We move loaded steel racks of up to 30 t between production halls, and cranes and tractors now hold up the line.
We need a driverless, battery-driven flatbed carrier that drives under a rack, lifts it, carries it and sets it down.

1. Payload 30,000 kg. We will take 20 vehicles a year.
2. Each rack bears on the carrier through four pads of 200 x 200 mm, 710 mm above the floor. The pads stand 2 to 4.5 m apart lengthwise and 1 to 1.8 m apart across. The way between the rack's legs is 2,600 mm wide.
3. The load's centre lies within 100 mm of the vehicle's middle, lengthwise and across.
4. Lift the rack's legs at least 15 mm clear of the floor within 30 s, and hold the load if power fails.
5. Length at most 7.5 m. Empty mass at most 10 t, for our hall crane.
6. Travel at 20 m/min or more, forwards, backwards and sideways, and turn on the spot.
7. Climb slopes of 4 degrees, up to 10 m long, and hold there when stopped.
8. Work for 3 hours between charges. Our chargers serve 51.2 V systems.
9. The floor is concrete with dips of up to 8 mm. The route is marked by magnetic tape 30 to 50 mm wide and crosses an open yard, also in rain.
10. People work alongside. The vehicle must stop for them, to ISO 3691-4, have an emergency stop at every corner, and leave no gap for a finger when raised.
11. A screen and hand controls at one end, with nothing standing out to be knocked.
12. The battery must lift out by crane without taking the load platform off.
13. The maker is a steel fabrication and machining shop. It has no moulds or casting patterns, and its lathe has 7.5 kW.

## Design

## What 30 t asks of a low vehicle

The pieces add up to about 9.4 t, so I size for 39.4 t laden. Each rack pad brings 30,000 x 9.81 / 4 = 73.6 kN onto 200 x 200 mm.

- Level rolling at 0.015: 39.4 t x 9.81 x 0.015 = 5.8 kN.
- A 4 degree slope adds 39.4 x 9.81 x 0.070 = 27 kN, so 33 kN in all.
- Lifting load and deck (about 3.3 t): 33.3 x 9.81 = 327 kN.

The lowered deck is 680 mm high, 30 under the rack. Everything else must fit below it.

## Choosing how it moves, lifts and bears

| Question | Options | Decision |
|---|---|---|
| Moving sideways | Four steered drives: eight motors. Mecanum wheels: the load stands on a few small rollers. Two differential sets and two castors: four motors | Differential sets on one diagonal, castors on the other |
| Lifting 327 kN | Screw jacks at 30 % efficiency: 327 kN x 5.3 mm/s / 0.3 = 5.8 kW, with shafts across the battery bay. Four cylinders: a 3 kW pump and hoses | Cylinders with a flow divider |
| Deck panels | Single 28 mm plate: 220 kg, and rims 20 mm deeper. 8 mm plate with a 20 mm doubler under its free span: 175 kg | Plate and doubler |

## Wheel sets that swivel inside the body

The castors sweep the largest circle: √(347.5² + 360²) = 500 mm. With the sets 570 mm from the centre line, that leaves 12 mm to the side walls. This fixes the narrow 1,140 mm spacing; lengthwise the sets stand 4,300 mm apart.

An even share is 9.85 t a set. A load 100 mm off both ways adds 1.7 t, giving 11.5 t. A drive set's two tyres are rated 13.6 t together, as are a castor's four wheels. The drive sets' springs are stiffer (7,680 against 5,850 N/mm), so they take more than this share.

Each axle rocks 3 degrees on a pin, so its wheels share the load. A 100 mm column slides in a sleeve, with disc springs beside it. On the drive sets a coil spring follows dips of up to 10 mm.

An axle's bearing seat is 70 mm. At a drive tyre's full 66.7 kN, 65 mm from the shoulder, it sees 66,700 x 65 / 33,700 = 129 MPa. The collar at the axle block, 218 mm from the tyre's middle, is worse off: 66,700 x 218 / 60,300 = 241 MPa on 85 mm, at a sharp corner. This corner must get a fillet, and the gear cheek's bore a chamfer to clear it, before a fatigue test. A castor's two wheels a side stand 62.5 and 187.5 mm from theirs: at full rating that is 33,350 x 250 / 33,700 = 247 MPa, so this shoulder is to be fatigue tested.

## Pull, braking and steering

| Axis | Needed | Given |
|---|---|---|
| Travel, level | 5.8 kN | 23 kN rated: 4 x 1,160 N m / 0.2 m |
| Travel, 4 degrees | 33 kN | 46 kN peak |
| Holding on the slope | 27 kN | 45 kN: 4 x 32 N m x 71 / 0.2 m |
| Turning a drive set at its tyres' full rating | 4.8 kN m: 2 x 0.6 x 66.7 kN x 240/4 mm | 7.1 kN m peak |
| Lift | 327 kN | 377 kN at 12 MPa |

Each driven wheel has a 3 kW, 19 N m servo, a 20:1 planetary reducer and a 71:20 gear pair with an idler, 71:1 in all. Peak torque puts 38 x 20 = 760 N m on the 800 N m reducer. An outboard bearing beyond the pinion shares the tooth force with the reducer's own.

There is no steering motor: the wheels of a set run at different speeds. The set turns 145 degrees each way to a milled stop, which meets the lobe on 12 x 35 mm: 28.6 kN / 420 mm² = 68 MPa. An encoder reads the slewing ring's teeth.

## A deck that bends without jamming

Four cylinders of 100 mm bore need 327 kN / (4 x 7,854 mm²) = 10.4 MPa. The most heavily loaded corner needs about 12 MPa; its divider section relieves at 15. At 2.5 L/min each they rise 5.3 mm/s. Load-holding valves keep the deck up.

The main beams are 200 x 100 x 12.5 tube. With a pad 850 mm beyond a cylinder, the section just outside the jack plate sees 73.6 kN x 780 mm / 306,000 mm³ = 188 MPa.

A laden deck changes the distance between its guides. Only the rear posts (74.7 in 75 mm bushes) locate it. The front posts, of 65 mm, float 5 mm a side. The deck slides on PTFE-lined rings over spherical rod pads, which spares the rods most of the side load.

## What the shop makes

| Pieces | Material | Process, and what it asks |
|---|---|---|
| Girder webs, cross members, side walls | S355 | Laser cut and welded, webs and cross members slotted together; stress relieved before the ring seats are milled |
| Deck's main and cross beams | S355 tube | Sawn, welded, then drilled in one jig |
| Deck plates, doublers | S355 | Laser cut; plug and rim welds |
| Doors, covers, end walls | S235 | Laser cut, bent where needed |
| Sleeves | S355 | Turned from hollow bar |
| Hubs | C45 | Turned from hollow bar sawn close to length, to spare the 7.5 kW lathe |
| Axles, pins, columns, deck posts | 42CrMo4 | Turned; pins, columns and posts hardened and ground |
| Drive gears | 16MnCr5 | Hobbed, case hardened, bores ground |
| Column and rocker bushes | Phosphor bronze | Turned |
| Busbars | Copper | Sawn and drilled |

At 20 vehicles a year plate, tube and bar serve for nearly every made piece. Motors, reducers, slewing rings, springs, tyres, castor wheels, cylinders, power pack, battery and all electronics but one output board are bought.

## Power, cables and hoses

The battery is 51.2 V and 400 Ah, or 20.5 kWh. Laden level travel takes 5.8 kN x 0.44 m/s = 2.6 kW at the floor, and about 3.9 kW with losses and controls: 12 kWh in 3 hours.

Each drive set's motor cables lie as two flat coils on a reel above it, which take up the steering angle. Cables between the sealed cabinets at the ends run in two trays. Hoses pass through 180 mm holes in the frame plates. Stop buttons, bumpers and scanners remove drive torque, close the brakes and open both contactors.

## Assembly and getting back in

The wheel sets are built on a bench, offered from below and bolted from above. Cylinders, guides and pack follow, then the end equipment and the wired backplates. The deck is craned on, and its guide feet are set to their posts through the side openings. The battery (400 x 944 mm over its feet) goes in before the deck panels, through a clear bay of 790 x 980 mm under one deck panel, and comes out the same way.

## Check against the brief

| Need | Verdict |
|---|---|
| 30 t on four pads | To be tested, with equal pads and with the load 100 mm off both ways on a rack with pads 1 x 2 m apart: one pad then brings 0.6 x 0.55 x 294 = 97 kN. With 12 mm doublers a deck panel is estimated at 300 MPa under equal pads, close to S355's yield, and 97 kN would take it past. The 20 mm doublers keep it at 300 x 97 / 73.6 x (20/28)² = 202 MPa, for 0.4 t and 4 kN of lift more. To leave 4 mm between them and the cable reels' screws, the reels stand on 11 mm spacers, and the slewing rings' screw heads are sunk 5 mm into the wheel pads. The encoder wells have button-head screws, 1.7 mm under the coils' fences, where cap heads would stand 1 mm too high. Pads 1.8 m apart on a rack that stands 100 mm off would reach 10 mm past the deck's edge, so the controller centres the vehicle within 90 mm before it lifts. Half a pad can then stand on a side border, whose 4 mm wall spans 92 mm: 1.84 MPa x 92² / (2 x 4²) = 487 MPa, past yield, so the side borders need thicker walls |
| Load 100 mm off centre | To be tested by weighing each set |
| Fits the rack | Met: 680 high, and 2,308 wide over the scanner guards |
| Legs 15 mm clear | Met: 70 mm of lift above the pads, less 18 for springs, 15 for beams and 3 for the panel, leaves 34 |
| Lift in 30 s, held | Met: 19 s; holding valves |
| Length, mass | Length met: 6,620 mm. Mass to be weighed on the first vehicle: about 9.4 t |
| 20 m/min, sideways, on the spot | Met: 26 m/min; sets turn past 90 degrees |
| 4 degree slope | Holding met. The pull is within peak torque but 1.4 times the rated, for 23 s or more, so the motors' heating is to be tested. Sharp changes of slope missed: the tape reader's bracket is 36 mm up and 1,110 mm ahead of the wheels, so it touches at 1.9 degrees, or 0.9 with the springs fully down. On a sharp 4 degree crest the belly plate, 90 mm up less 18 for the springs, can touch too: 2,150 x tan 2° = 75 mm. Each reader must move back between the wheel sets, where nothing is over it, and give way upward. The belly plate and the sides' lower edges must rise to 110 mm, with thinner cylinder seats (75 + 18 = 93 on the crest), and the bumper to 120 (1,282 x tan 4° + 18 = 108 at the foot, ahead of a trailing castor's wheels), with scanner guards, doors and centre cover starting above it. Tyre squash and lean take some of what is left, so both edges are to be driven laden |
| 3 hours, 51.2 V | Met on the level: 12 of 20.5 kWh; slopes to be tested |
| 8 mm dips | Met for the drive wheels: 10 mm of droop. Laden castors follow by their springs; an empty vehicle's castor can hang clear over a dip |
| Tape, rain | To be tested forwards and backwards; the bays drain and the doors seal on foam. Missed for following tape sideways: both tape readers measure only across the body. Two more, turned a quarter, must go just inside the side walls, where the belly plate ends at a wheel bay, and give way like them |
| People, ISO 3691-4 | To be tested. Each corner has a scanner and a stop button. Missed for a person lying down: the beams pass at about 212 mm, over the standard's 200 mm thick test body, and the sides have no bumper. The scanners must hang head down, with their beams below 200 mm and above the raised bumper's top at 158 |
| No finger gap | To be tested: pads 4.5 m apart can bow the deck's middle up by about 10 mm, which would open a skirt 110 mm deep, as it overlaps the body by only 5. At 120 mm it overlaps by 15, and 15 - 10 = 5 mm remain; to be gauged there, and at the deck's ends with pads 2 m apart, which can lift them about as much |
| Controls not standing out | Met: screen, selector and buttons sit behind the door's face. The door keys must be taken out |
| Battery out by crane | Met: 944 mm long in a 980 mm bay, with one deck panel off |

Other trade-offs:

- Swinging the laden castors round takes an estimated 12 kN each, so the vehicle can't reverse on a full slope: 33 + 24 kN exceeds 46. To turn back uphill, the controller first runs it down to the level; the buyer is to say whether every slope allows that.
- The front guides take side load only after their 5 mm of play.
- Deck panels of 175 kg need a lifting magnet.
- A hub takes about five hours to turn on this lathe.

Open points, none of them in the model that follows yet:

- Holding up its release: underside, readers, and the bumper with the guards, doors and cover above it; the scanners' height, the side borders' walls, and the fillets at the drive axles' collars with the gear cheeks' chamfers.

design.py (build123d, millimetres) builds the pieces and their assembly, and ends with product, the parts list, where each made piece names the folder of its shop programs. Its other words: bodies: what moves as one, the first standing still; joins: how the copies of a body hold; joints: a tree, each at 0 in the pose drawn; stops: copies that meet at the end of a range; couples: gears, screws, belts and cables; rolls: how it runs on the floor; springs: their two ends; cables: drawn only; order: each copy with the way it comes from, and how far; show: about six seconds of the product at work; along: threaded on before the wire is fixed; carries: the load of its use; yearly: how many are made in a year; spec: the ratings, loads, sizes and flows of such a product; drives: what moves each axis; tools: tool points with their payload; tolerances: datums, sizes and fits that matter, by piece. Part 1 of 5:

FILE: design.py
"""Flatbed AGV for 30 t: welded chassis, hydraulic lifting deck, two differential drive sets and two four-wheel castors."""

import math
from collections import defaultdict, namedtuple

from build123d import *


# ---------------------------------------------------------------- body
WIDTH, LENGTH, BODY_TOP = 2200, 6490, 635
BAND_H, BAND_T, BAND_R, BAND_LEG = 140, 8, 72, 290
BAND_Z = BODY_TOP - BAND_H
TOP_T, LOW_TOP = 6, 512  # the side walls end below the deck's skirt
TOP_Z = BODY_TOP - TOP_T
SIDE_X, SIDE_T = WIDTH / 2 - BAND_T, 10  # outer face and thickness of the side walls
INSIDE_X = SIDE_X - SIDE_T
BAND_Y = LENGTH / 2 - BAND_T  # inner face of the band at the ends
WALL_Y, WALL_T, WALL_R, CORNER = 3225, 4, 5, 70
SIDE_END = WALL_Y - CORNER - WALL_T * math.sin(math.radians(45))
SILL_Z, FLOOR_T, LEDGE_Y = 125, 6, 3252
EDGE_BREAK = 0.5  # a dressed plate has this chamfer on the cut edges that a hand meets
BUMPER_RAIL, BUMPER_H, BUMPER_DEPTH, BUMPER_NOSE = 10, 38, 58, 8
BUMPER_SCREWS = [(x, BUMPER_H / 2) for x in (-1000, -600, -200, 200, 600, 1000)]
BUMPER_SLOT, BUMPER_WASHER = (14, 7.5), (6.4, 12, 1.6)  # the bought carrier's threads may stand 4 mm off each way along the rail
BUMPER_LEAD_X, BUMPER_LEAD_D, FLOOR_HOLE, FLOOR_HOLE_D = 160, 12, (80, -3080), 36
READER, READER_Y, READER_SCREW_X = (170, 50, 42), 3260, 98
BRACKET_W, BRACKET_T, BRACKET_DROP = 248, 6, 51

DOOR_IN, DOOR_OUT, DOOR_Z, DOOR_H = 247, 992, 305, 318  # the openings in the end wall
DOOR_GAP, DOOR_T, DOOR_DEPTH, DOOR_SWING = 3, 3, 18, 155.6  # a door opens until it meets the scanner's guard
DOOR_X = (DOOR_IN + DOOR_OUT) / 2
HINGE_X, HINGE_Z, HINGE, LEAF_T, KNUCKLE_D, HINGE_SCREW = DOOR_OUT - DOOR_GAP / 2, (190, 407), 50, 5, 11, 15
LOCK_X, LOCK_Z, LOCK_TURN, LOCK_SQUARE, CAM_REACH, CAM_W, CAM_T = 292, 310, 90, 7, 42, 22, 4
CAM_LEAD, CAM_EDGE, CAM_RAMP = 18, 1.5, 10  # the leading edge: its distance from the axis, its thickness, and its ramp's angle
JAMB, JAMB_T, DOOR_FOAM = 20, 3, (15, 4.5)  # the shut door squeezes the foam by a third
BACKING = (14, 46, 8)  # tapped strip behind each hinge leaf
CAM_DEPTH = WALL_T + JAMB + 0.1
COVER_W, COVER_GAP, COVER_SCREW = 340, 2, (159, 148)
RECESS_X, RECESS_W, RECESS_Z, RECESS_H, RECESS_TILT, RECESS_T = 620, 446, 188, 220, 15, 2
RECESS_DEPTH = RECESS_H * math.tan(math.radians(RECESS_TILT))
RECESS_SLOPE = RECESS_H / math.cos(math.radians(RECESS_TILT))
SCREEN, SCREEN_CUT, SCREEN_AT, SCREEN_DEPTH, GLASS = (204, 150), (192, 138), (-78, 111), 32, (158, 102)
SCREEN_CLAMP = (85, 45)
KNOB_AT, BUTTONS_AT, PANEL_HOLE = (88, 146), [(153, 146), (88, 80), (153, 80)], 22.3  # IEC 60947-5-1 mounting hole
PLATE, PLATE_T, PLATE_AT, PLATE_SCREW = (102, 70), 1, [(913, 196), (913, 269)], (46, 30)
LAMP_X, LAMP_Z, BEZEL, LAMP, LENS, LAMP_SCREW, LAMP_DEPTH = 760, 566, (114, 110), (92, 78), (74, 52), (50, 48), 50
CONTROL_DOOR_SWING = 154.4  # there a screw of the rating plate meets it
BEZEL_T, SOUNDER_Z, SOUNDER_D, SOUNDER_RING_T = 3, 582, 50, 2
CORNER_PANEL, CORNER_Z, CORNER_T, CORNER_SCREW = (84, 200), 385, 2, (34, 92)
STOP_Z, RESET_Z, CUP_D, CUP_DEPTH, RESET_CUP_D, RESET_DEPTH, CUP_FLOOR = 405, 320, 62, 30, 46, 2, 3
GUARD_W, GUARD_L, GUARD_Z, GUARD_TOP, GUARD_T, GUARD_BASE_T = 74, 100, 137, 245, 3, 12
GUARD_SLOT, GUARD_SLOT_FROM, GUARD_SCREW_Z = (195, 228), 33, (150, 208)
SCAN_AXIS = 74  # from the wall: the slots leave the beam 138 degrees to each side, so it looks along the body
SCANNER_Z, SCANNER_SCREWS, SCANNER_PLUG_Z = 148, [(-20, 182), (20, 182)], 164
ANTENNA_H, ANTENNA_LEAD_Z, ANTENNA_LEAD_D = 150, 266, 12
HATCH_Z, HATCH, HATCH_T, HATCH_LAP = 305, (580, 290), 3, 32
HATCH_R = 100  # the openings' corners carry the girder's shear
HATCH_SCREWS = [(x, y) for x in (-275, 0, 275) for y in (-130, 130)]
SOCKET, SOCKET_SCREWS = (110, 60), [(-68, 0), (68, 0)]

# ---------------------------------------------------------------- frame
BELLY_Z, BELLY_T, FRAME_TOP, FRAME_T, SLOT_PLAY = 90, 10, 562, 15, 0.8
FRAME_Z = BELLY_Z + BELLY_T
SET_X, SET_Y, WEB_OFFSET = 570, 2150, 270  # the wheel sets, and the webs to each side of them
HATCH_Y = (-SET_Y, -1300, 0, 1300, SET_Y)
WEB_X = [x + off for x in (-SET_X, SET_X) for off in (-WEB_OFFSET, WEB_OFFSET)]
MEMBER_Y = (-2670, -1600, -600, 600, 1600, 2670)
FRAME_END, BELLY_END = MEMBER_Y[-1] + FRAME_T / 2, MEMBER_Y[-2] + FRAME_T / 2
GIRDER_IN = SET_X + WEB_OFFSET + FRAME_T / 2
ARCH_W, ARCH_TOP, ARCH_R = 900, 448, 180
HOSE_Y, HOSE_Z, HOSE_HOLE, LIGHTENING_Y = 1390, 330, 180, (-950, 0, 950)
DRAIN_D, DRAIN_Y, END_DRAIN_Y = 30, (530, 950), 2770  # every bay drains: past the battery's ends, towards the cylinders, and behind the backplates
NOTCH_X, NOTCH_W, NOTCH_Z = 940, 130, 455
TRAY_X, TRAY_Z, TRAY_W, TRAY_H, TRAY_T, TRAY_L, TRAY_WINDOW = 225, 455, 120, 50, 2, 2700, (124, 76)
PAD_TOP, PAD_T, PAD_W, PAD_IN, PAD_OUT, PAD_PILOT = 582, 40, 2 * WEB_OFFSET - FRAME_T, 268, 370, 2
PAD_BORE, PAD_CLAMPS, PAD_SINK = 326, (230, 180), (20, 5)  # the slewing ring's screw heads are sunk, clear of the cable reel
SEAT_T, SEAT_FROM, GUSSET_TOP = 40, 1150, 430
SEAT_Z = FRAME_Z + SEAT_T
EYE, EYE_T, EYE_HOLE, EYE_X, EYE_Z = (100, 150), 25, 50, 700, 598
REST = (60, 160, 10)

# ---------------------------------------------------------------- deck and lift
DECK_W, DECK_L, DECK_TOP, BORDER, LID_T, LID_GAP, LID_ROWS = 2180, 6000, 680, 100, 8, 3, 5
BORDER_H, BORDER_WALL, BORDER_R = 40, 4, 6
ROW = (DECK_L - BORDER) / LID_ROWS
OPENING = ((DECK_W - 3 * BORDER) / 2, ROW - BORDER)
LID_X, LID_Y = (BORDER + OPENING[0]) / 2, [(k - 2) * ROW for k in range(LID_ROWS)]
LID_SCREW = (OPENING[0] / 2 - 60, OPENING[1] / 2 - 25)
LID_Z = DECK_TOP - LID_T
STRIP_Y = [y + ROW / 2 for y in LID_Y[:-1]]
BEAM_A, BEAM_B, BEAM_WALL, BEAM_R = 200, 100, 8, 12  # hollow section 200 x 100 x 8
HEAVY_WALL, HEAVY_R, MIDDLE_H = 12.5, 19, 150  # main beams 200 x 100 x 12.5, and 200 x 150 x 12.5 under the middle
SKIRT, SKIRT_T, SKIRT_IN = 120, 5, 4
SKIRT_X, SKIRT_Y = DECK_W / 2 - SKIRT_IN, DECK_L / 2 - SKIRT_IN
GUTTER_Y, GUTTER_T = DECK_L / 2 + 2, 3  # the skirt sinks into a gutter over each cabinet
GUTTER_L = 2 * SIDE_X - SIDE_T  # it ends halfway across each cabinet side, clear of the band
BEAM_X, BEAM_L = DECK_W / 2 - BORDER - BEAM_B / 2, DECK_L - 2 * BORDER
END_BEAM_Y = (BEAM_L - BEAM_A) / 2
CROSS_L, SPINE_L, END_SPINE_L = 2 * BEAM_X - BEAM_B, ROW - BEAM_A, END_BEAM_Y - STRIP_Y[-1] - BEAM_A
DOUBLER_T, DOUBLER_GAP, PLUG_WELD_D, PLUG_WELD_PITCH = 20, 10, 30, 130  # a deck plate with its doubler bears a foot of 9.9 t on 200 x 200 at 202 MPa
DOUBLER_FROM, DOUBLER_TO = BEAM_A / 2 + DOUBLER_GAP, BEAM_X - BEAM_B / 2 - DOUBLER_GAP  # between spine and main beam
LIFT, CYLINDER_Y, GUIDE_Y = 100, 1500, 1250
JACK_PLATE, JACK_T = (120, 390), 30
JACK_Y, JACK_Z = (CYLINDER_Y + GUIDE_Y) / 2, LID_Z - BEAM_A - JACK_T
LIFT_SWITCH_Y, SWITCH_GAP, SWITCH_TAB = JACK_Y, 2, (40, 70, 6)  # midway between post and rod, where only the jack plate comes near
DOWN_SWITCH_Z, UP_SWITCH_Z = JACK_Z, JACK_Z + JACK_T + LIFT  # they see the jack plate's edges in the last 3.5 mm of the stroke
BORE, ROD_D, BARREL_D, BARREL_H, FOOT, FOOT_BOLT, CYLINDER_FOOT_T, GUIDE_FOOT_T = 100, 70, 125, 260, 170, 65, 25, 20
ROD_PAD_D, ROD_PAD_T, ROD_PAD_BORE, ROD_CROWN = 90, 14, 22, 120  # spherical seat and its radius
SLIDE_RING, SLIDE_SUNK = (52, 78, 2), 1  # the deck slides on each pad, so a rod takes 4 kN across at most
FLOAT_HOLE, DISTANCE_TUBE, HOLD_WASHER, HOLD_PLAY = 28, (18, 2.5), (13, 35, 5), 1  # a rod's screw draws the deck down, and leaves it 5 mm a side
GUIDE_D, GUIDE_L, GUIDE_FLANGE, GUIDE_FLANGE_T, GUIDE_PCD, GUIDE_PILOT = 74.7, 200, 120, 16, 96, (25, 10)
GUIDE_TUBE_D, GUIDE_TUBE_BORE, GUIDE_TUBE_H = 110, 82, 245
GUIDE_BUSH_BORE, GUIDE_BUSH_D, GUIDE_BUSH_L = 75, 90, 40  # 0.15 of play a side on the rear posts, which locate the deck and take braking and pull; short, so that a post tilts with the laden deck
FLOATING_D = 65  # the front posts float in their bushes: they let the laden deck spread, and stop it before its skirt meets the band

# ---------------------------------------------------------------- wheel sets
WHEEL_D, WHEEL_W, TRACK, RIM_D, RIM_LIP = 400, 240, 616, 280, (294, 10)
TRAIL, CASTOR_W, CASTOR_HUB, CASTOR_IN = 160, 120, 125, 97.5  # four narrow wheels, each free, swing round with little scrub
AXLE_Z, WHEEL_IN, WHEEL_OUT = WHEEL_D / 2, (TRACK - WHEEL_W) / 2, (TRACK + WHEEL_W) / 2
RING_H, RING_STEP, RING_BORE, RING_BALLS, RING_D, RING_GAP = 56, 12, 342, 414, 486, 4  # slewing rings of the 20 0414 series
RING_PCD_IN, GEARED_PCD, PLAIN_PCD, RING_THREAD, RING_MODULE, RING_TEETH, STEER = 368, 455, 460, 20, 5, 99, 145
RING_Z = PAD_TOP - PAD_T + PAD_PILOT - RING_H
SWIVEL_D, SWIVEL_STOCK, SWIVEL_T, SWIVEL_DRAINS = 490, 40, 39.6, (170, 40)
SWIVEL_Z = RING_Z - SWIVEL_T
Stack = namedtuple("Stack", "d bore t discs fitted")
DRIVE_STACK, CASTOR_STACK = Stack(125, 64, 8, 12, 126.6), Stack(160, 82, 10, 9, 118.6)  # DIN 2093 A125 and A160
SPRING_TRAVEL, DROOP, HELPER = 18, 10, (61, 39, 171)  # a coil spring keeps a drive set down in a dip: outside, bore, fitted length
DRIVE_POST_Y, POST_H, POST_SPIGOT, POST_PLAY, POST_BUSH_L = 140, 156, (40, 28), 0.5, 36
DRIVE_POST_BUSH, CASTOR_POST_BUSH, STACK_SEAT_D = (63, 72), (80, 90), 110
YOKE_STOCK, YOKE_T, YOKE_W, YOKE_TOP = 50, 49, 148, SWIVEL_Z - DRIVE_STACK.fitted
YOKE_Z = YOKE_TOP - YOKE_T
COLUMN_D, COLUMN_BORE, COLUMN_FLANGE, COLUMN_PCD, COLUMN_PILOT = 100, 64, (YOKE_W, 16), 126, (80, 4)
SLEEVE_D, SLEEVE_Z, SLEEVE_TOP, SLEEVE_FLANGE, SLEEVE_PCD, SLEEVE_NIPPLE_Z = 140, 370, 570, (200, 24), 172, 435
COLUMN_BUSH_D, COLUMN_BUSH_L, WIPER_W, SLEEVE_LID, SLEEVE_LID_PCD, TIE_D, TIE_WALL, STOP_WASHER = 110, 45, 7, (184, 12), 125, 30, 6, (56, 8)
PIN_Z, PIN_D, ROCK, LUG_W, LUG_T, LUG_Y = 120, 45, 3, 120, 40, 77
KEEPER, KEEPER_T, KEEPER_BITE, KEEPER_SCREWS = (72, 28), 8, 7, [(-24, 31), (24, 31)]
BLOCK_W, BLOCK_L, BLOCK_BELOW, WELD_ROOM = 180, 146, 122, 14
BLOCK_ABOVE = round((YOKE_Z - PIN_Z) * math.cos(math.radians(ROCK)) - YOKE_W / 2 * math.sin(math.radians(ROCK)), 1)  # the yoke's edges stop the rocker on its top
ROCKER_BUSH_D, ROCKER_BUSH_L, ROCKER_FLANGE = 55, 45, (70, 3.5)
AXLE_D, AXLE_COLLAR, AXLE_THREAD, AXLE_THREAD_L = 85, (95, 5), 65, 18
BEARING_BORE, BEARING_D, BEARING_W, CUP_W, BEARING_AT = 70, 110, 25, 19, (TRACK / 2 - 40, TRACK / 2 + 40)  # 32014 X, and the hub's two shoulders
SHOULDER_R = 1.5  # fillet at an axle's bearing shoulders, the largest that the inner rings' corners clear
SEAL_D, SEAL_W, HUB_SPIGOT, HUB_BOSS, HUB_BORE, HUB_FACE, HUB_DISH = 120, 12, 140, 215, 100, BEARING_AT[1] + 35, 200
CAP_D, CAP_T, CAP_PCD, CAP_H = 160, 8, 136, 20
MODULE, GEAR_TEETH, IDLER_TEETH, PINION_TEETH, BACKLASH, REDUCTION = 4, 71, 26, 20, 0.2, 20
GEAR_W, GEAR_PCD, GEAR_DISH, PINION_HUB, PINION_L = 50, 184, (210, 14), 60, 85
IDLER_Y = MODULE * (GEAR_TEETH + IDLER_TEETH) / 2
MOTOR_Y = IDLER_Y + MODULE * (IDLER_TEETH + PINION_TEETH) / 2
CHEEK_T, CHEEK_BOLT, DOWEL_D, DOWEL_X = 20, (56, 38), 12, 60
DOWEL_SLIP, DOWEL_POSITION = DOWEL_D + 0.05, 0.04  # the hole that slips over a bought m6 dowel, and the zone that a dowel hole's axis lies in
CASE_STOCK, CASE_T, CASE_R, CASE_NOSE_R, CASE_MOUTH, IDLER_POCKET, PINION_BORE, CASE_DOWEL = 70, 69.6, 165, 98, 298, 116, 96, (170, 95)
STUD_D, STUD_SPIGOT, NEEDLE_D, NEEDLE_W, THRUST_WASHER, END_WASHER, END_PLAY = 35, 28, 45, 20, (64, 3), (52, 7), 0.2  # NK 35/20
OUTBOARD_D, OUTBOARD_W, PINION_CAP_D, PINION_CAP_T, PINION_CAP_PCD, PINION_CAP_SPIGOT = 72, 25, 130, 10, 114, 12  # NK 60/25
CHEEK_FACE = BLOCK_W / 2 + CHEEK_T
GEAR_FROM, CASE_FACE = CHEEK_FACE + THRUST_WASHER[1] + END_PLAY, CHEEK_FACE + CASE_T
REDUCER, REDUCER_L, REDUCER_PILOT, REDUCER_PCD, OUTPUT_D, KEY = 142, 160, 130, 165, 40, (12, 8, 80)  # 142 frame; key DIN 6885
MOTOR, MOTOR_L, MOTOR_PILOT, MOTOR_PCD, MOTOR_SHAFT, MOTOR_FLANGE_T = 130, 254, 110, 145, 22, 14  # 130 frame
MOTOR_PLUGS = [(-110, 44), (-190, 16)]  # M40 for power and brake, and the encoder's: place along the motor, diameter
RIM_R, LOBE_R, LOBE_HALF, LOBE_RELIEF = 241, 257, 23.5, 10.5  # the drive plate's rim; its milled lobe's radius and half angle
STEER_STOP_R, STEER_STOP_H, STEER_STOP_Z, STEER_STOP_SCREW = 245, 35, 466, 25  # lobe and stop meet flat on 12 x 35: 70 MPa at the wheels' peak torque
STEER_STOP_HALF, STEER_SWITCH_X = 180 - STEER - LOBE_HALF, 94  # the switches see the lobe 10 degrees before it strikes
CABLE_HOLE, CABLE_PCD, CABLE_ANGLE = 44, 264, 141  # where the motor cables pass the drive plate
COIL_IN, COIL_OUT, COIL_TURNS, COIL_BEND, COIL_DIVE = 108, 240, 3, 80, 44  # a motor's flat coil: its radii, and the radius and angle in which it dives to its hole
BUNDLE = [(20, 0, 0), (7, 11, 8)]  # a motor's power and encoder cables, bound together in a wear sleeve: diameter, and place outward and upward
REEL_D, REEL_T, REEL_PCD, DRUM, PAN_SPACER = 504, 1.5, 164, (180, 16, 23), (16, 11)
REEL_Z = [PAD_TOP + PAN_SPACER[1] + k * (REEL_T + DRUM[2]) for k in range(3)]  # floor, shelf and top: each motor's coil has a storey of its own
COIL_Z = [z + REEL_T + BUNDLE[0][0] / 2 + 1 for z in REEL_Z[:2]]
REEL_SLOT_R, REEL_SLOT_W, REEL_SLOT_ARC = 111, 34, (-3, 40)  # from the cable's hole: the angle where a slot starts, and its sweep
FENCE_R, FENCE_T, FENCE_H, FENCE_ARC, FENCE_TAIL, FENCE_FOOT = 255, 2, 52, 320, 60, (30, 4)
CLAMP, CLAMP_AT, CLAMP_SCREW, CLAMP_SUNK = (30, 70, 65), (-200, COIL_OUT + 3), 26, 8
ENCODER_TEETH, ENCODER_D, ENCODER_PILOT, ENCODER_PCD, ENCODER_SHAFT = 17, 58, 36, 48, 10  # 58 mm clamping flange
ENCODER_Y = RING_MODULE * (RING_TEETH + ENCODER_TEETH) / 2
WELL_D, WELL_DEPTH, WELL_T, WELL_FLANGE, WELL_PCD = 100, 35, 6, 140, 120
FEELER_W, FEELER_HUB, FEELER_DROP = 18, (30, 13), 43  # the encoder's pinion
SWITCH_L, NIPPLE_THREAD = 65, 5.5
RUN, TIGHT, CLOSE_IN = 0.06, 0.09, 0.08  # on the diameter: play of running fits, interference of press fits, and what a bush's bore loses when pressed in

# ---------------------------------------------------------------- supply and controls
BATTERY, BATTERY_AT, BATTERY_BOLT = (400, 860, 380), (555, 0), (150, 452)  # battery and pack each lift out through one deck plate's opening
BATTERY_POLES, CHARGE_POLES = [(-120, 300), (-120, 200), (-120, -200)], [(120, 60), (120, -60)]  # plus, minus and CAN; the switched charge port
PACK_AT, PACK_BOLT, MOUNT_H, DIVIDER_Y, DIVIDER_BOLT = (-SET_X, -60), (172, 140), 30, 1400, (145, 50)
PACK_PORTS, PACK_PORT_Z, DIVIDER_H = [(-30, 160), (30, 160)], 190, 130
DIVIDER_PORTS = [(x, y) for x in (-96, -32, 32, 96) for y in (-30, 20)]
VALVE_Y, VALVE_TOP, VALVE_PORT_X = 92, 120, 20
BACK_Y, BACK_W, BACK_TOP, BACK_T, BACK_FOOT = 2925, 2040, 555, 4, 60
ENTRY, ENTRY_T, ENTRY_Z, ENTRY_WINDOW, ENTRY_SCREW = (156, 76), 12, 480, (120, 52), (70, 25)
BACK_SCREWS = [(x, -40) for x in (-900, -450, 450, 900)]
PORTAL_W, PORTAL_T, PORTAL_SCREWS = 1960, 6, [(x, z) for x in (-1000, 1000) for z in (250, 480)] + [(x, 540) for x in (-500, 0, 500)]
Case = namedtuple("Case", "w h depth plugs")
CASES = {"Servo drive": Case(240, 170, 70, 8), "Pump drive": Case(200, 150, 60, 6), "Vehicle controller": Case(220, 150, 55, 11),
         "Safety controller": Case(200, 120, 90, 12), "Input module": Case(220, 110, 60, 16), "Radio": Case(130, 100, 45, 3),
         "Terminal block": Case(220, 60, 45, 10), "Converter": Case(170, 110, 50, 9), "Contactor": Case(176, 70, 75, 4),
         "Fuse": Case(110, 50, 45, 2), "Isolator": Case(140, 100, 70, 3), "Precharge resistor": Case(130, 40, 45, 2),
         "Safety relay": Case(130, 80, 70, 5), "Bus hub": Case(130, 80, 45, 5)}
EACH_END = [("Servo drive", -830, 280), ("Servo drive", -575, 280)]
CONTROL_GEAR = [*EACH_END, ("Safety relay", -150, 185), ("Bus hub", 0, 185), ("Radio", -370, 300), ("Terminal block", -160, 330), ("Input module", 190, 300),
                ("Vehicle controller", 425, 280), ("Safety controller", 650, 280)]
POWER_GEAR = [*EACH_END, ("Safety relay", 690, 185), ("Bus hub", 840, 185), ("Pump drive", -345, 280), ("Contactor", 230, 330), ("Contactor", 420, 330),
              ("Precharge resistor", 230, 185), ("Input module", 500, 195), ("Isolator", 595, 330), ("Fuse", 730, 330), ("Converter", 880, 300)]
BOARD, BOARD_T, BOARD_AT, BOARD_HOLE, SPACER_H = (120, 80), 1.6, (850, 290), (55, 35), 10
BOARD_PLUGS = [(x, 28) for x in (-40, -20, 0, 20, 40)]  # supply, raise, lower, lamps, sounder
BOARD_INPUT = (0, -28)
BUSBAR, BUSBAR_FOOT, BUSBAR_TAPS = (316, 30, 8), 143, [36 * k for k in range(-3, 4)]
BUSBAR_AT = {"plus": (-60, 250), "minus": (-42, 165)}  # the minus bar stands further out, so its cables rise in front of the plus bar's cover
INSULATORS, PILLARS = {"Insulator": (24, 30), "Tall insulator": (32, 80)}, {"Cover pillar": 80, "Tall pillar": 120}  # across flats, and height
BUSBAR_COVER, COVER_RISE, COVER_PILLAR = (356, 76, 3), 15, (170, 30)
TAP_FUSE, FUSE_BORE, FUSED_TAPS = (22, 12), 10.5, 5
FUSE_BUSH, FUSE_BUSH_FLANGE = (8.2, 10.2, 12), (20, 3)  # bore, outside and length of its sleeve
CONICAL = {"Conical washer M8": (8.4, 18, 2), "Conical washer M10": (10.5, 23, 2.5)}  # DIN 6796, pressed flat
Lug = namedtuple("Lug", "mm2 stud hole barrel palm t length")
LUGS = {"Main lug": Lug(95, 10, 10.5, 19, 28, 5.5, 65), "Feed lug": Lug(25, 8, 8.4, 11, 18, 3, 40), "Lead lug": Lug(6, 8, 8.4, 6, 16, 1.5, 30),
        "Fused feed lug": Lug(25, 10, 10.5, 11, 18, 3, 40), "Fused lead lug": Lug(6, 10, 10.5, 6, 16, 1.5, 30)}  # a fused lug's hole takes the bush

PITCH = {3: 0.5, 4: 0.7, 5: 0.8, 6: 1, 8: 1.25, 10: 1.5, 12: 1.75, 16: 2, 20: 2.5}
CLEAR = {3: 3.4, 4: 4.5, 5: 5.5, 6: 6.6, 8: 9, 10: 11, 12: 13.5, 16: 17.5, 20: 22}

# ================================================================ features that many pieces share
CUT = Mode.SUBTRACT
UPWARD, DOWNWARD = (Align.CENTER, Align.CENTER, Align.MIN), (Align.CENTER, Align.CENTER, Align.MAX)
Holes = namedtuple("Holes", "face spots d depth pitch blind sink")


def sides(v):
    return (-v, v)


def corners(x, y, about=(0, 0)):
    return [(about[0] + i, about[1] + j) for i in sides(x) for j in sides(y)]


def polar(r, angle, about=(0, 0)):
    return (about[0] + r * math.cos(math.radians(angle)), about[1] + r * math.sin(math.radians(angle)))


def bolt_circle(d, count, start=0, about=(0, 0)):
    return [polar(d / 2, start + k * 360 / count, about) for k in range(count)]


def top(z):
    return Plane.XY.offset(z)


def under(z):
    return Plane((0, 0, z), (1, 0, 0), (0, 0, -1))


def drilled(face, spots, d, depth, sink=0):
    return Holes(face, spots, d, depth, 0, False, sink)


def tapped(face, spots, d, depth, blind=False, pitch=None):
    return Holes(face, spots, d, depth, pitch or PITCH[d], blind, 0)


def cut_holes(patterns):
    """Drilled, countersunk and tapped holes; a blind one is drilled three pitches past its thread."""
    for p in patterns:
        with Locations(p.face), Locations(*p.spots):
            Cylinder(p.d / 2, p.depth, align=DOWNWARD, mode=CUT)
            if p.sink:
                Cone(0, p.sink / 2, p.sink / 2, align=DOWNWARD, mode=CUT)
            if p.blind:
                core, deep = (p.d - p.pitch) / 2, p.depth + 3 * p.pitch
                Cylinder(core, deep, align=DOWNWARD, mode=CUT)
                with Locations((0, 0, -deep)):
                    Cone(0, core, 0.6 * core, align=DOWNWARD, mode=CUT)


def span(x0, x1, y0, y1, r=0, mode=Mode.ADD):
    """A rectangle between limits, in the open sketch."""
    with Locations(((x0 + x1) / 2, (y0 + y1) / 2)):
        if r:
            RectangleRounded(abs(x1 - x0), abs(y1 - y0), r, mode=mode)
        else:
            Rectangle(abs(x1 - x0), abs(y1 - y0), mode=mode)


def circles(d, spots, mode=CUT):
    with Locations(*spots):
        Circle(d / 2, mode=mode)


def block(w, h, z0, z1, r=0, spots=((0, 0),), mode=Mode.ADD):
    """Upright boxes with corner radius r, in the open part."""
    with BuildSketch(top(z0)) as outline:
        for x, y in spots:
            span(x - w / 2, x + w / 2, y - h / 2, y + h / 2, r)
    extrude(outline.sketch, z1 - z0, dir=(0, 0, 1), mode=mode)


def boss(d, z0, z1, spots=((0, 0),), mode=Mode.ADD):
    with Locations(*[(x, y, z0) for x, y in spots]):
        Cylinder(d / 2, z1 - z0, align=UPWARD, mode=mode)


def hexagon(flats, z0, z1, spots=((0, 0),), mode=Mode.ADD):
    with BuildSketch(top(z0)) as outline:
        with Locations(*spots):
            RegularPolygon(flats / 2, 6, major_radius=False)
    extrude(outline.sketch, z1 - z0, dir=(0, 0, 1), mode=mode)


def half_section(profile):
    """The (radius, z) corners of a profile that is given as (diameter, z) or (diameter, z, chamfer)."""
    points, out = [Vector(p[0] / 2, p[1]) for p in profile], []
    for k, (p, given) in enumerate(zip(points, profile)):
        if len(given) == 3:
            out += [p + (q - p).normalized() * given[2] for q in (points[k - 1], points[(k + 1) % len(points)])]
        else:
            out.append(p)
    return [(p.X, p.Y) for p in out]


def turned(profile, grooves=(), arc=360, mode=Mode.ADD):
    """Revolves a profile about z; grooves are (root diameter, from, to)."""
    with BuildSketch(Plane.XZ) as section:
        Polygon(*half_section(profile), align=None)
        for d, z0, z1 in grooves:
            span(d / 2, d, z0, z1, mode=CUT)
    revolve(section.sketch, Axis.Z, arc, mode=mode)


def folded(plane, outside, t, r):
    """The section of bent sheet: its outside runs through the points, its metal lies to their right."""
    points = [Vector(p) for p in outside]
    rights = [Vector((b - a).Y, -(b - a).X).normalized() for a, b in zip(points, points[1:])]
    inside = [p + (m + n) * (t / (1 + m.dot(n))) for p, m, n in zip(points, [rights[0], *rights], [*rights, rights[-1]])]
    with BuildSketch(plane) as section:
        Polygon(*[(p.X, p.Y) for p in points + inside[::-1]], align=None)
        for radius, line in ((r + t, points), (r, inside)):
            fillet([section.vertices().sort_by_distance(p)[0] for p in line[1:-1]], radius)
    return section.sketch


def plate_faces(plate):
    """The underside and the top of a flat plate."""
    level = plate.faces().filter_by(Plane.XY).sort_by(Axis.Z)
    return [level[0], level[-1]]


def rim_edges(faces):
    return ShapeList(edge for face in faces for edge in face.outer_wire().edges())


def opening_edges(faces):
    return ShapeList(edge for face in faces for opening in face.inner_wires() for edge in opening.edges())


def hollow_section(w, h, wall, r):
    with BuildSketch(Plane.YZ) as section:
        RectangleRounded(w, h, r)
        RectangleRounded(w - 2 * wall, h - 2 * wall, r - wall, mode=CUT)
    return section.sketch


def gear_outline(module, teeth):
    """Involute teeth of 20 degrees with the root that a hob leaves; one tooth lies on +x."""
    angle, pitch = math.radians(20), module * teeth / 2
    base, root, tip = pitch * math.cos(angle), pitch - 1.25 * module, pitch + module
    gap, nose = math.pi * module / 4 + BACKLASH / 2, 0.2 * module
    sunk = pitch - root - nose
    aside = gap - sunk * math.tan(angle) - nose / math.cos(angle)

    def trochoid(normal):
        run = sunk / math.tan(normal)
        x, y = run + nose * math.cos(normal), pitch - sunk - nose * math.sin(normal)
        return math.hypot(x, y), math.atan2(x, y) - (run - aside) / pitch

    def involute(r):
        pressure = math.acos(base / r)
        return r, gap / pitch - (math.tan(angle) - angle) + math.tan(pressure) - pressure

    start = trochoid(angle)[0]
    gaps = [trochoid(math.radians(a)) for a in (90, 55, 36, 26)] + [involute(start + (tip - start) * k / 5) for k in range(6)]
    flank = [(r, 180 / teeth - math.degrees(half)) for r, half in gaps]
    edges = []
    for a in (k * 360 / teeth for k in range(teeth)):
        rise, fall = [Vector(polar(r, a - w)) for r, w in flank], [Vector(polar(r, a + w)) for r, w in flank[::-1]]
        edges += [Edge.make_spline(rise), Edge.make_three_point_arc(rise[-1], polar(tip, a), fall[0]), Edge.make_spline(fall),
                  Edge.make_three_point_arc(fall[-1], polar(root, a + 180 / teeth), polar(root, a + 360 / teeth - flank[0][1]))]
    return Face(Wire(edges))


# ================================================================ chassis
def make_belly_plate(dressed=True):
    """Bottom flange of both girders, and floor of the battery and pump bays."""
    with BuildPart() as plate:
        with BuildSketch():
            Rectangle(2 * INSIDE_X, 2 * BELLY_END)
            circles(DRAIN_D, [(x, y) for x in (*sides(BEAM_X), *sides(SET_X), 0) for row in DRAIN_Y for y in sides(row)])
        extrude(amount=BELLY_T)
        if dressed:
            chamfer(plate_faces(plate)[0].edges(), EDGE_BREAK)
        cut_holes(BELLY_HOLES)
    return plate.part


BELLY_HOLES = [tapped(top(BELLY_T), corners(*BATTERY_BOLT, BATTERY_AT) + corners(*PACK_BOLT, PACK_AT) + corners(*DIVIDER_BOLT, (0, DIVIDER_Y)), 10, BELLY_T)]
WEB_HOLES = [tapped(top(FRAME_T), [(LIFT_SWITCH_Y, DOWN_SWITCH_Z)], 12, FRAME_T, pitch=1)]


def in_arch(edge):
    return abs(abs(edge.center().X) - SET_Y) < ARCH_W / 2 + 1 and edge.center().Y < ARCH_TOP + 1


def make_web(dressed=True):
    """Girder web, arched over the wheel bays, slotted from above for the cross members and notched for the deck's middle beams."""
    with BuildPart() as web:
        with BuildSketch():
            span(-FRAME_END, FRAME_END, FRAME_Z, FRAME_TOP)
            with Locations(*[(y, 0) for y in sides(SET_Y)]):
                RectangleRounded(ARCH_W, 2 * ARCH_TOP, ARCH_R, mode=CUT)
            with Locations(*[(y, FRAME_TOP) for y in MEMBER_Y]):
                Rectangle(FRAME_T + SLOT_PLAY, FRAME_TOP - FRAME_Z, mode=CUT)
            for y in sides(ROW / 2):
                span(y - BEAM_A / 2 - 15, y + BEAM_A / 2 + 15, LOW_TOP, DECK_TOP, 25, CUT)
            circles(HOSE_HOLE, [(y, HOSE_Z) for y in (*sides(HOSE_Y), *LIGHTENING_Y)])
        extrude(amount=FRAME_T)
        if dressed:
            chamfer(rim_edges(plate_faces(web)).filter_by(in_arch) + opening_edges(plate_faces(web)), EDGE_BREAK)
        cut_holes(WEB_HOLES)
    return web.part


def cross_plate(middle):
    """Slotted from below for the webs and notched for the deck's main beams; middle is its height between the notches."""
    with BuildSketch() as outline:
        span(-INSIDE_X, INSIDE_X, FRAME_Z, LOW_TOP)
        span(-NOTCH_X, NOTCH_X, FRAME_Z, middle)
        for x in sides(NOTCH_X):
            span(x - NOTCH_W / 2, x + NOTCH_W / 2, NOTCH_Z, DECK_TOP, 12, CUT)
        with Locations(*[(x, FRAME_Z) for x in WEB_X]):
            Rectangle(FRAME_T + SLOT_PLAY, FRAME_TOP - FRAME_Z, mode=CUT)
        with Locations(*[(x, TRAY_Z + TRAY_WINDOW[1] / 2) for x in sides(TRAY_X)]):
            RectangleRounded(*TRAY_WINDOW, 2, mode=CUT)
        circles(HOSE_HOLE, [(x, HOSE_Z) for x in (-SET_X, 0, SET_X)])
    extrude(outline.sketch, FRAME_T)


def make_cross_member(dressed=True):
    with BuildPart() as member:
        cross_plate(FRAME_TOP)
        if dressed:
            chamfer(rim_edges(plate_faces(member)).group_by(Axis.Y)[0] + opening_edges(plate_faces(member)), EDGE_BREAK)
    return member.part


def make_low_cross_member():
    with BuildPart() as member:
        cross_plate(LOW_TOP)
    return member.part


PAD_BOLTS, CLAMP_SCREWS = bolt_circle(RING_PCD_IN, 12, 15), [(CLAMP_AT[0], CLAMP_AT[1] + y) for y in sides(CLAMP_SCREW)]
PAD_HOLES = [drilled(top(PAD_T), PAD_BOLTS, CLEAR[12], PAD_T), drilled(top(PAD_T), PAD_BOLTS, *PAD_SINK), tapped(top(PAD_T), bolt_circle(WELL_PCD, 3, 90, (0, ENCODER_Y)) + CLAMP_SCREWS, 6, 14, True),
             tapped(top(PAD_T), corners(*PAD_CLAMPS), 8, PAD_T)]
PAD_SEAT_D = RING_BALLS - RING_GAP + 0.3


def make_wheel_pad(seat=True):
    """Seat of a slewing ring."""
    with BuildPart() as pad:
        with BuildSketch():
            span(-PAD_W / 2, PAD_W / 2, -PAD_IN, PAD_OUT)
            Circle(PAD_BORE / 2, mode=CUT)
            circles(WELL_D, [(0, ENCODER_Y)])
        extrude(amount=PAD_T)
        if seat:
            boss(PAD_SEAT_D, 0, PAD_PILOT, mode=CUT)
        cut_holes(PAD_HOLES)
    return pad.part


STEER_STOP_SCREWS, STEER_SWITCHES = [[(x, STEER_STOP_Z) for x in sides(half)] for half in (STEER_STOP_SCREW, STEER_SWITCH_X)]
DIAPHRAGM_HOLES = [drilled(top(FRAME_T), STEER_STOP_SCREWS, CLEAR[16], FRAME_T), tapped(top(FRAME_T), STEER_SWITCHES, 12, FRAME_T, pitch=1)]


def make_diaphragm():
    """The inner one of a drive set carries the steering's stop and its two limit switches."""
    with BuildPart() as plate:
        with BuildSketch():
            span(-PAD_W / 2, PAD_W / 2, ARCH_TOP, FRAME_TOP)
        extrude(amount=FRAME_T)
        cut_holes(DIAPHRAGM_HOLES)
    return plate.part


SEAT_HOLES = [tapped(top(SEAT_T), corners(FOOT_BOLT, FOOT_BOLT, (0, CYLINDER_Y - JACK_Y)) + corners(FOOT_BOLT, FOOT_BOLT, (0, GUIDE_Y - JACK_Y)), 16, SEAT_T)]


def make_cylinder_seat():
    """Lies between the girder's webs, either face up, under a cylinder and a guide."""
    with BuildPart() as seat:
        with BuildSketch():
            span(GIRDER_IN - BEAM_X, INSIDE_X - BEAM_X, SEAT_FROM - JACK_Y, BELLY_END - FRAME_T - JACK_Y)
        extrude(amount=SEAT_T)
        cut_holes(SEAT_HOLES)
    return seat.part


def make_gusset():
    with BuildPart() as plate:
        with BuildSketch():
            span(*sides((INSIDE_X - GIRDER_IN) / 2), FRAME_Z, GUSSET_TOP)
            circles(100, [(0, HOSE_Z)])
            circles(DRAIN_D, [(0, SEAT_Z)])  # drains the cylinder's seat
        extrude(amount=FRAME_T)
    return plate.part


def make_hoisting_eye():
    with BuildPart() as eye:
        with BuildSketch():
            Circle(EYE[0] / 2)
            span(*sides(EYE[0] / 2), -EYE[1], 0)
            Circle(EYE_HOLE / 2, mode=CUT)
        extrude(amount=EYE_T)
    return eye.part


SWITCH_TAB_HOLES = [tapped(top(SWITCH_TAB[2]), [(0, 0)], 12, SWITCH_TAB[2], pitch=1)]


def make_switch_tab():
    """Holds the switch for the raised deck, just above a web."""
    with BuildPart() as tab:
        with BuildSketch():
            w, h, t = SWITCH_TAB
            span(*sides(w / 2), w / 2 - h, w / 2, 6)
        extrude(amount=t)
        cut_holes(SWITCH_TAB_HOLES)
    return tab.part


def make_rest_pad():
    with BuildPart() as pad:
        Box(*REST, align=UPWARD)
    return pad.part


def make_cable_tray():
    with BuildPart() as tray:
        with BuildSketch(Plane.YZ):
            span(*sides(TRAY_W / 2), 0, TRAY_H)
            span(*sides(TRAY_W / 2 - TRAY_T), TRAY_T, TRAY_H, mode=CUT)
        extrude(amount=TRAY_L / 2, both=True)
    return tray.part


SIDE_WALL_HOLES = [tapped(top(SIDE_T), [(y + u, HATCH_Z + v) for y in HATCH_Y for u, v in HATCH_SCREWS], 6, SIDE_T)]


def make_side_wall(dressed=True):
    """Outer web of a box girder, with the service openings."""
    with BuildPart() as wall:
        with BuildSketch():
            span(-FRAME_END, FRAME_END, BELLY_Z, LOW_TOP)
            with Locations(*[(y, HATCH_Z) for y in HATCH_Y]):
                RectangleRounded(HATCH[0] - 2 * HATCH_LAP, HATCH[1] - 2 * HATCH_LAP, HATCH_R, mode=CUT)
        extrude(amount=SIDE_T)
        if dressed:
            chamfer(rim_edges(plate_faces(wall)).group_by(Axis.Y)[0] + opening_edges(plate_faces(wall)), EDGE_BREAK)
        cut_holes(SIDE_WALL_HOLES)
    return wall.part


def make_cabinet_side(dressed=True):
    with BuildPart() as wall:
        with BuildSketch():
            span(-SIDE_END, -FRAME_END, BELLY_Z, LOW_TOP)
            span(-SIDE_END, -GUTTER_Y - GUTTER_T, BELLY_Z, TOP_Z)
        extrude(amount=SIDE_T)
        if dressed:
            chamfer([edge for axis in (Axis.X, Axis.Y) for edge in rim_edges(plate_faces(wall)).group_by(axis)[0]], EDGE_BREAK)
    return wall.part


FLOOR_HOLES = [tapped(top(FLOOR_T), [(x, WALL_Y - BACK_Y - z) for x, z in BACK_SCREWS], 6, FLOOR_T)]


def make_cabinet_floor(dressed=True):
    """Its front edge is the ledge under the doors; y = 0 is the end wall's face."""
    with BuildPart() as floor:
        with BuildSketch():
            span(-INSIDE_X, INSIDE_X, 0, WALL_Y - FRAME_END)
            span(-WIDTH / 2, WIDTH / 2, WALL_Y - LEDGE_Y + BUMPER_RAIL, WALL_Y - SIDE_END)
            circles(FLOOR_HOLE_D, [(FLOOR_HOLE[0], WALL_Y + FLOOR_HOLE[1])])
            circles(DRAIN_D, [(x, WALL_Y - END_DRAIN_Y) for x in sides(BEAM_X)])  # for what the gutter's ends shed
        extrude(amount=FLOOR_T)
        if dressed:
            chamfer(rim_edges(plate_faces(floor)), EDGE_BREAK)
        cut_holes(FLOOR_HOLES)
    return floor.part


PORTAL_HOLES = [tapped(top(PORTAL_T), PORTAL_SCREWS, 6, PORTAL_T)]


def make_cabinet_portal():
    """The backplate is screwed to it, and shuts the cabinet off from the wheel bays."""
    with BuildPart() as portal:
        with BuildSketch():
            span(-INSIDE_X, INSIDE_X, SILL_Z, LOW_TOP)
            span(*sides(BACK_W / 2 + 10), SILL_Z, BACK_TOP + 5)
            span(*sides(PORTAL_W / 2), 0, LOW_TOP, 10, CUT)
        extrude(amount=PORTAL_T)
        cut_holes(PORTAL_HOLES)
    return portal.part


def make_gutter():
    """Roofs the cabinet between band top and portal."""
    with BuildPart() as gutter:
        outside = [(GUTTER_Y + GUTTER_T - BACK_Y - BACK_T - PORTAL_T, 0), (0, 0), (0, TOP_Z - LOW_TOP)]
        extrude(folded(Plane.YZ, outside, GUTTER_T, GUTTER_T), GUTTER_L / 2, both=True)
    return gutter.part


BUMPER_RAIL_HOLES = [drilled(top(BUMPER_RAIL), [(BUMPER_LEAD_X, BUMPER_H / 2)], BUMPER_LEAD_D, BUMPER_RAIL)]


def make_bumper_rail(dressed=True):
    with BuildPart() as rail:
        with BuildSketch():
            span(-WIDTH / 2, WIDTH / 2, 0, BUMPER_H)
            with Locations(*BUMPER_SCREWS):
                SlotOverall(*BUMPER_SLOT, mode=CUT)
        extrude(amount=BUMPER_RAIL)
        if dressed:
            chamfer(rim_edges(plate_faces(rail)), EDGE_BREAK)
        cut_holes(BUMPER_RAIL_HOLES)
    return rail.part


READER_SCREWS = [(x, 12) for x in sides(READER_SCREW_X)]
BRACKET_HOLES = [tapped(top(BRACKET_T), READER_SCREWS, 5, BRACKET_T)]


def make_reader_bracket():
    with BuildPart() as bracket:
        half, low = BRACKET_W / 2, BRACKET_T - BRACKET_DROP
        extrude(folded(Plane.XZ, [(-half, low), (-half, BRACKET_T), (half, BRACKET_T), (half, low)], BRACKET_T, 8), READER[1] / 2, both=True)
        cut_holes(BRACKET_HOLES)
    return bracket.part


def corner_face(side):
    """The outside of the end wall's slanted corner."""
    return Plane((side * (SIDE_X - CORNER / 2), 0, WALL_T - CORNER / 2), (1, 0, -side), (side, 0, 1))


def hinge_screws(x):
    return [(x, z + up) for z in HINGE_Z for up in sides(HINGE_SCREW)]


END_WALL_HOLES = [drilled(top(WALL_T), hinge_screws(HINGE_X + HINGE_SCREW) + hinge_screws(-HINGE_X - HINGE_SCREW), CLEAR[5], WALL_T),
                  *[tapped(corner_face(side), corners(*CORNER_SCREW, (0, CORNER_Z)), 4, WALL_T) for side in sides(1)],
                  *[drilled(corner_face(side), SCANNER_SCREWS, CLEAR[5], WALL_T) for side in sides(1)],
                  drilled(corner_face(1), [(0, ANTENNA_LEAD_Z)], ANTENNA_LEAD_D, WALL_T)]


def make_end_wall(dressed=True):
    with BuildPart() as wall:
        outside = [(-SIDE_X, WALL_T - CORNER), (CORNER - SIDE_X, WALL_T), (SIDE_X - CORNER, WALL_T), (SIDE_X, WALL_T - CORNER)]
        extrude(folded(Plane.XZ.offset(-BAND_Z), outside, WALL_T, WALL_R), BAND_Z - SILL_Z, dir=(0, -1, 0))
        with BuildSketch():
            with Locations(*[(x, DOOR_Z) for x in sides(DOOR_X)]):
                RectangleRounded(DOOR_OUT - DOOR_IN, DOOR_H, 3)
            with Locations((0, DOOR_Z)):
                RectangleRounded(COVER_W, DOOR_H, 8)
        extrude(amount=WALL_T, mode=CUT)
        if dressed:
            ends = wall.edges().filter_by(Axis.Y).sort_by(Axis.X)
            chamfer([ends[0], ends[-1], *opening_edges(plate_faces(wall)[1:])], EDGE_BREAK)
        with BuildSketch(*[corner_face(side) for side in sides(1)]):
            for d, z in ((CUP_D + 6, STOP_Z), (RESET_CUP_D + 6, RESET_Z), (18, SCANNER_PLUG_Z)):
                circles(d, [(0, z)], Mode.ADD)
        extrude(amount=-WALL_T, mode=CUT)
        cut_holes(END_WALL_HOLES)
    return wall.part


JAMB_L, RAIL_L = DOOR_H + 2 * JAMB_T, DOOR_OUT - DOOR_IN + 2 * JAMB_T

def mitred_angle(length):
    """One side of the frame that a door shuts on; the lock's cam goes behind it."""
    with BuildSketch(Plane.YZ) as section:
        span(0, JAMB, 0, JAMB_T)
        span(0, JAMB_T, 0, JAMB)
    extrude(section.sketch, length / 2, both=True)
    for side in sides(1):
        split(bisect_by=Plane((side * length / 2, 0, 0), z_dir=(-side, -1, 0)))


def make_door_jamb():
    with BuildPart() as jamb:
        mitred_angle(JAMB_L)
    return jamb.part


def make_door_rail():
    with BuildPart() as rail:
        mitred_angle(RAIL_L)
    return rail.part


COVER_FRAME_HOLES = [tapped(top(WALL_T), corners(*COVER_SCREW), 4, WALL_T)]


def make_cover_frame():
    with BuildPart() as frame:
        with BuildSketch():
            RectangleRounded(COVER_W + 24, DOOR_H + 24, 8)
            RectangleRounded(COVER_W - 44, DOOR_H - 44, 8, mode=CUT)
        extrude(amount=WALL_T)
        cut_holes(COVER_FRAME_HOLES)
    return frame.part


GUARD_IN = GUARD_W - 2 * GUARD_T
GUARD_BASE_HOLES = [drilled(top(GUARD_BASE_T), [(x, z - GUARD_Z) for x, z in SCANNER_SCREWS], CLEAR[5], GUARD_BASE_T),
                    *[tapped(Plane((side * GUARD_IN / 2, z - GUARD_Z, GUARD_BASE_T / 2), z_dir=(side, 0, 0)), [(0, 0)], 5, 10, True) for side in sides(1) for z in GUARD_SCREW_Z]]


def make_guard_base():
    with BuildPart() as base:
        with BuildSketch():
            span(*sides(GUARD_IN / 2), 0, GUARD_TOP - GUARD_Z - 3 * GUARD_T)
            circles(18, [(0, SCANNER_PLUG_Z - GUARD_Z)])
        extrude(amount=GUARD_BASE_T)
        cut_holes(GUARD_BASE_HOLES)
    return base.part


def inside_band(depth):
    """The plan of the body's end within the band, so far back from its inner face."""
    with BuildSketch() as plan:
        span(-SIDE_X, SIDE_X, 0, depth)
        fillet(plan.vertices().group_by(Axis.Y)[0], BAND_R - BAND_T)
    return plan.sketch


def make_soffit():
    with BuildPart() as soffit:
        extrude(inside_band(BAND_Y - SIDE_END), TOP_T)
    return soffit.part


def make_band_top():
    with BuildPart() as plate:
        extrude(inside_band(BAND_Y - GUTTER_Y), TOP_T)
    return plate.part


BAND_HOLES = [tapped(top(BAND_T), [p for x in sides(LAMP_X) for p in corners(*LAMP_SCREW, (x, LAMP_Z - BAND_Z))], 5, BAND_T)]


def on_band_outside(p):
    """Whether a point of the band's end lies on its outer face; the inner edges are welded."""
    return math.hypot(max(abs(p.X) - WIDTH / 2 + BAND_R, 0), max(p.Z - BAND_T + BAND_R, 0)) > BAND_R - EDGE_BREAK


def make_band_end(dressed=True):
    with BuildPart() as band:
        half, back = WIDTH / 2, BAND_T - BAND_LEG
        extrude(folded(Plane.XZ, [(-half, back), (-half, BAND_T), (half, BAND_T), (half, back)], BAND_T, BAND_R - BAND_T), BAND_H, dir=(0, 1, 0))
        if dressed:
            chamfer([edge for edge in band.faces().filter_by(Plane.XZ).edges() if on_band_outside(edge @ 0.5)], EDGE_BREAK)
        with BuildSketch():
            with Locations(*[(x, LAMP_Z - BAND_Z) for x in sides(LAMP_X)]):
                RectangleRounded(LAMP[0] + 1, LAMP[1] + 1, 6)
            circles(PANEL_HOLE, [(0, SOUNDER_Z - BAND_Z)], Mode.ADD)
        extrude(amount=BAND_T, mode=CUT)
        cut_holes(BAND_HOLES)
    return band.part


BAND_SIDE_L = LENGTH - 2 * BAND_LEG


def make_band_side():
    with BuildPart() as flat:
        Box(BAND_SIDE_L, BAND_H, BAND_T)
    return flat.part


# ================================================================ doors, covers and guards
def on_door(side, spots):
    """Places on the end wall, measured from the middle of that side's door."""
    return [(x - side * DOOR_X, z - DOOR_Z) for x, z in spots]


def door_holes(side):
    return [drilled(top(DOOR_T), on_door(side, hinge_screws(side * (HINGE_X - HINGE_SCREW))), CLEAR[5], DOOR_T)]


LEFT_DOOR_HOLES, RIGHT_DOOR_HOLES = door_holes(-1), door_holes(1)
CONTROL_DOOR_HOLES = [*RIGHT_DOOR_HOLES, tapped(top(DOOR_T), on_door(1, [p for at in PLATE_AT for p in corners(*PLATE_SCREW, at)]), 3, DOOR_T)]


def door_pan(side):
    """A shallow pan with four folded edges and the lock's hole."""
    w, h, bend = DOOR_OUT - DOOR_IN - 2 * DOOR_GAP, DOOR_H - 2 * DOOR_GAP, 2 * DOOR_T
    block(w - 2 * bend, h - 2 * bend, 0, DOOR_T)
    for plane, across, along in ((Plane.XZ, w, h), (Plane.YZ, h, w)):
        half, back = across / 2, DOOR_T - DOOR_DEPTH
        extrude(folded(plane, [(-half, back), (-half, DOOR_T), (half, DOOR_T), (half, back)], DOOR_T, DOOR_T), along / 2 - bend - 1, both=True)
    boss(PANEL_HOLE, 0, DOOR_T, on_door(side, [(side * LOCK_X, LOCK_Z)]), CUT)


def make_left_door():
    with BuildPart() as door:
        door_pan(-1)
        cut_holes(LEFT_DOOR_HOLES)
    return door.part


def make_right_door():
    with BuildPart() as door:
        door_pan(1)
        cut_holes(RIGHT_DOOR_HOLES)
    return door.part


def make_control_door(dressed=True):
    with BuildPart() as door:
        door_pan(1)
        block(RECESS_W, RECESS_H, 0, DOOR_T, 0, on_door(1, [(RECESS_X, RECESS_Z + RECESS_H / 2)]), CUT)
        if dressed:
            chamfer(opening_edges(plate_faces(door)[1:]).filter_by(GeomType.LINE), EDGE_BREAK)
        cut_holes(CONTROL_DOOR_HOLES)
    return door.part


def make_recess_panel():
    """The sloping face that carries screen and buttons, with the recess's roof folded from it."""
    with BuildPart() as panel:
        knee = (RECESS_SLOPE + RECESS_T / math.tan(math.radians(90 - RECESS_TILT) / 2), 0)
        roof = RECESS_DEPTH + RECESS_T / math.tan(math.radians(90 - RECESS_TILT) / 2)
        extrude(folded(Plane.YZ, [polar(roof, 90 + RECESS_TILT, knee), knee, (0, 0)], RECESS_T, RECESS_T), RECESS_W / 2, both=True)
        block(*SCREEN_CUT, 0, RECESS_T, 2, [SCREEN_AT], CUT)
        boss(PANEL_HOLE, 0, RECESS_T, [KNOB_AT, *BUTTONS_AT], CUT)
    return panel.part


def make_recess_cheek():
    with BuildPart() as cheek:
        with BuildSketch():
            lap = 6
            Polygon((0, -lap), (lap, -lap), (RECESS_DEPTH + 1.6 * lap, RECESS_H + lap), (0, RECESS_H + lap), align=None)
        extrude(amount=RECESS_T)
    return cheek.part


BACKING_HOLES = [tapped(top(BACKING[2]), [(0, y) for y in sides(HINGE_SCREW)], 5, BACKING[2])]


def make_hinge_backing():
    with BuildPart() as strip:
        Box(*BACKING, align=UPWARD)
        cut_holes(BACKING_HOLES)
    return strip.part


def make_lock_cam(ramp=True):
    """Its ramp draws the door onto the foam."""
    with BuildPart() as cam:
        with BuildSketch():
            span(-CAM_W / 2, CAM_REACH, -CAM_LEAD, CAM_W / 2, 6)
            Rectangle(LOCK_SQUARE + 0.2, LOCK_SQUARE + 0.2, mode=CUT)
        extrude(amount=CAM_T)
        if ramp:
            split(bisect_by=Plane((0, -CAM_LEAD, CAM_EDGE), z_dir=(0, *polar(1, CAM_RAMP - 90))))
    return cam.part


def make_rating_plate():
    with BuildPart() as plate:
        with BuildSketch():
            RectangleRounded(*PLATE, 5)
            circles(CLEAR[3], corners(*PLATE_SCREW))
        extrude(amount=PLATE_T)
    return plate.part


def make_centre_cover(dressed=True):
    with BuildPart() as cover:
        with BuildSketch():
            RectangleRounded(COVER_W - 2 * COVER_GAP, DOOR_H - 2 * COVER_GAP, 6)
            circles(CLEAR[4], corners(*COVER_SCREW))
        extrude(amount=WALL_T)
        if dressed:
            chamfer(rim_edges(plate_faces(cover)), EDGE_BREAK)
    return cover.part


def make_side_cover(dressed=True):
    with BuildPart() as cover:
        with BuildSketch():
            RectangleRounded(*HATCH, 15)
            circles(CLEAR[6], HATCH_SCREWS)
        extrude(amount=HATCH_T)
        if dressed:
            chamfer(rim_edges(plate_faces(cover)), EDGE_BREAK)
    return cover.part


def make_socket_cover(dressed=True):
    with BuildPart() as cover:
        with BuildSketch():
            RectangleRounded(*HATCH, 15)
            circles(CLEAR[6], HATCH_SCREWS + SOCKET_SCREWS)
            RectangleRounded(SOCKET[0] + 1, SOCKET[1] + 1, 6, mode=CUT)
        extrude(amount=HATCH_T)
        if dressed:
            chamfer(rim_edges(plate_faces(cover)), EDGE_BREAK)
    return cover.part


def make_lamp_bezel():
    with BuildPart() as bezel:
        with BuildSketch():
            RectangleRounded(*BEZEL, 7)
            RectangleRounded(LAMP[0] + 1, LAMP[1] + 1, 4, mode=CUT)
            circles(CLEAR[5], corners(*LAMP_SCREW))
        extrude(amount=BEZEL_T)
    return bezel.part


def make_sounder_ring():
    with BuildPart() as ring:
        with BuildSketch():
            Circle(SOUNDER_D / 2 + 6)
            Circle(PANEL_HOLE / 2, mode=CUT)
        extrude(amount=SOUNDER_RING_T)
    return ring.part


def make_corner_panel():
    with BuildPart() as panel:
        with BuildSketch():
            RectangleRounded(*CORNER_PANEL, 4)
            circles(CUP_D, [(0, STOP_Z - CORNER_Z)])
            circles(RESET_CUP_D, [(0, RESET_Z - CORNER_Z)])
            circles(CLEAR[4], corners(*CORNER_SCREW))
        extrude(amount=CORNER_T)
    return panel.part


STOP_CUP, RESET_CUP = [[(PANEL_HOLE, -depth - CUP_FLOOR), (d + 4, -depth - CUP_FLOOR, 1), (d + 4, 0), (d, 0), (d, -depth), (PANEL_HOLE, -depth)]
                       for d, depth in ((CUP_D, CUP_DEPTH), (RESET_CUP_D, RESET_DEPTH))]


def make_stop_cup():
    """Sinks the stop button below the corner's face."""
    with BuildPart() as cup:
        turned(STOP_CUP)
    return cup.part


def make_reset_cup():
    with BuildPart() as cup:
        turned(RESET_CUP)
    return cup.part


def make_guard_cheek():
    """Slotted for the scanner's beam; x runs out from the wall."""
    with BuildPart() as cheek:
        with BuildSketch():
            span(0, GUARD_L, GUARD_Z, GUARD_TOP)
            span(GUARD_SLOT_FROM, GUARD_L + 10, *GUARD_SLOT, 3, CUT)
            circles(CLEAR[5], [(GUARD_BASE_T / 2, z) for z in GUARD_SCREW_Z])
        extrude(amount=GUARD_T)
    return cheek.part


def make_guard_roof():
    with BuildPart() as roof:
        Box(GUARD_IN, GUARD_L, GUARD_T, align=UPWARD)
    return roof.part
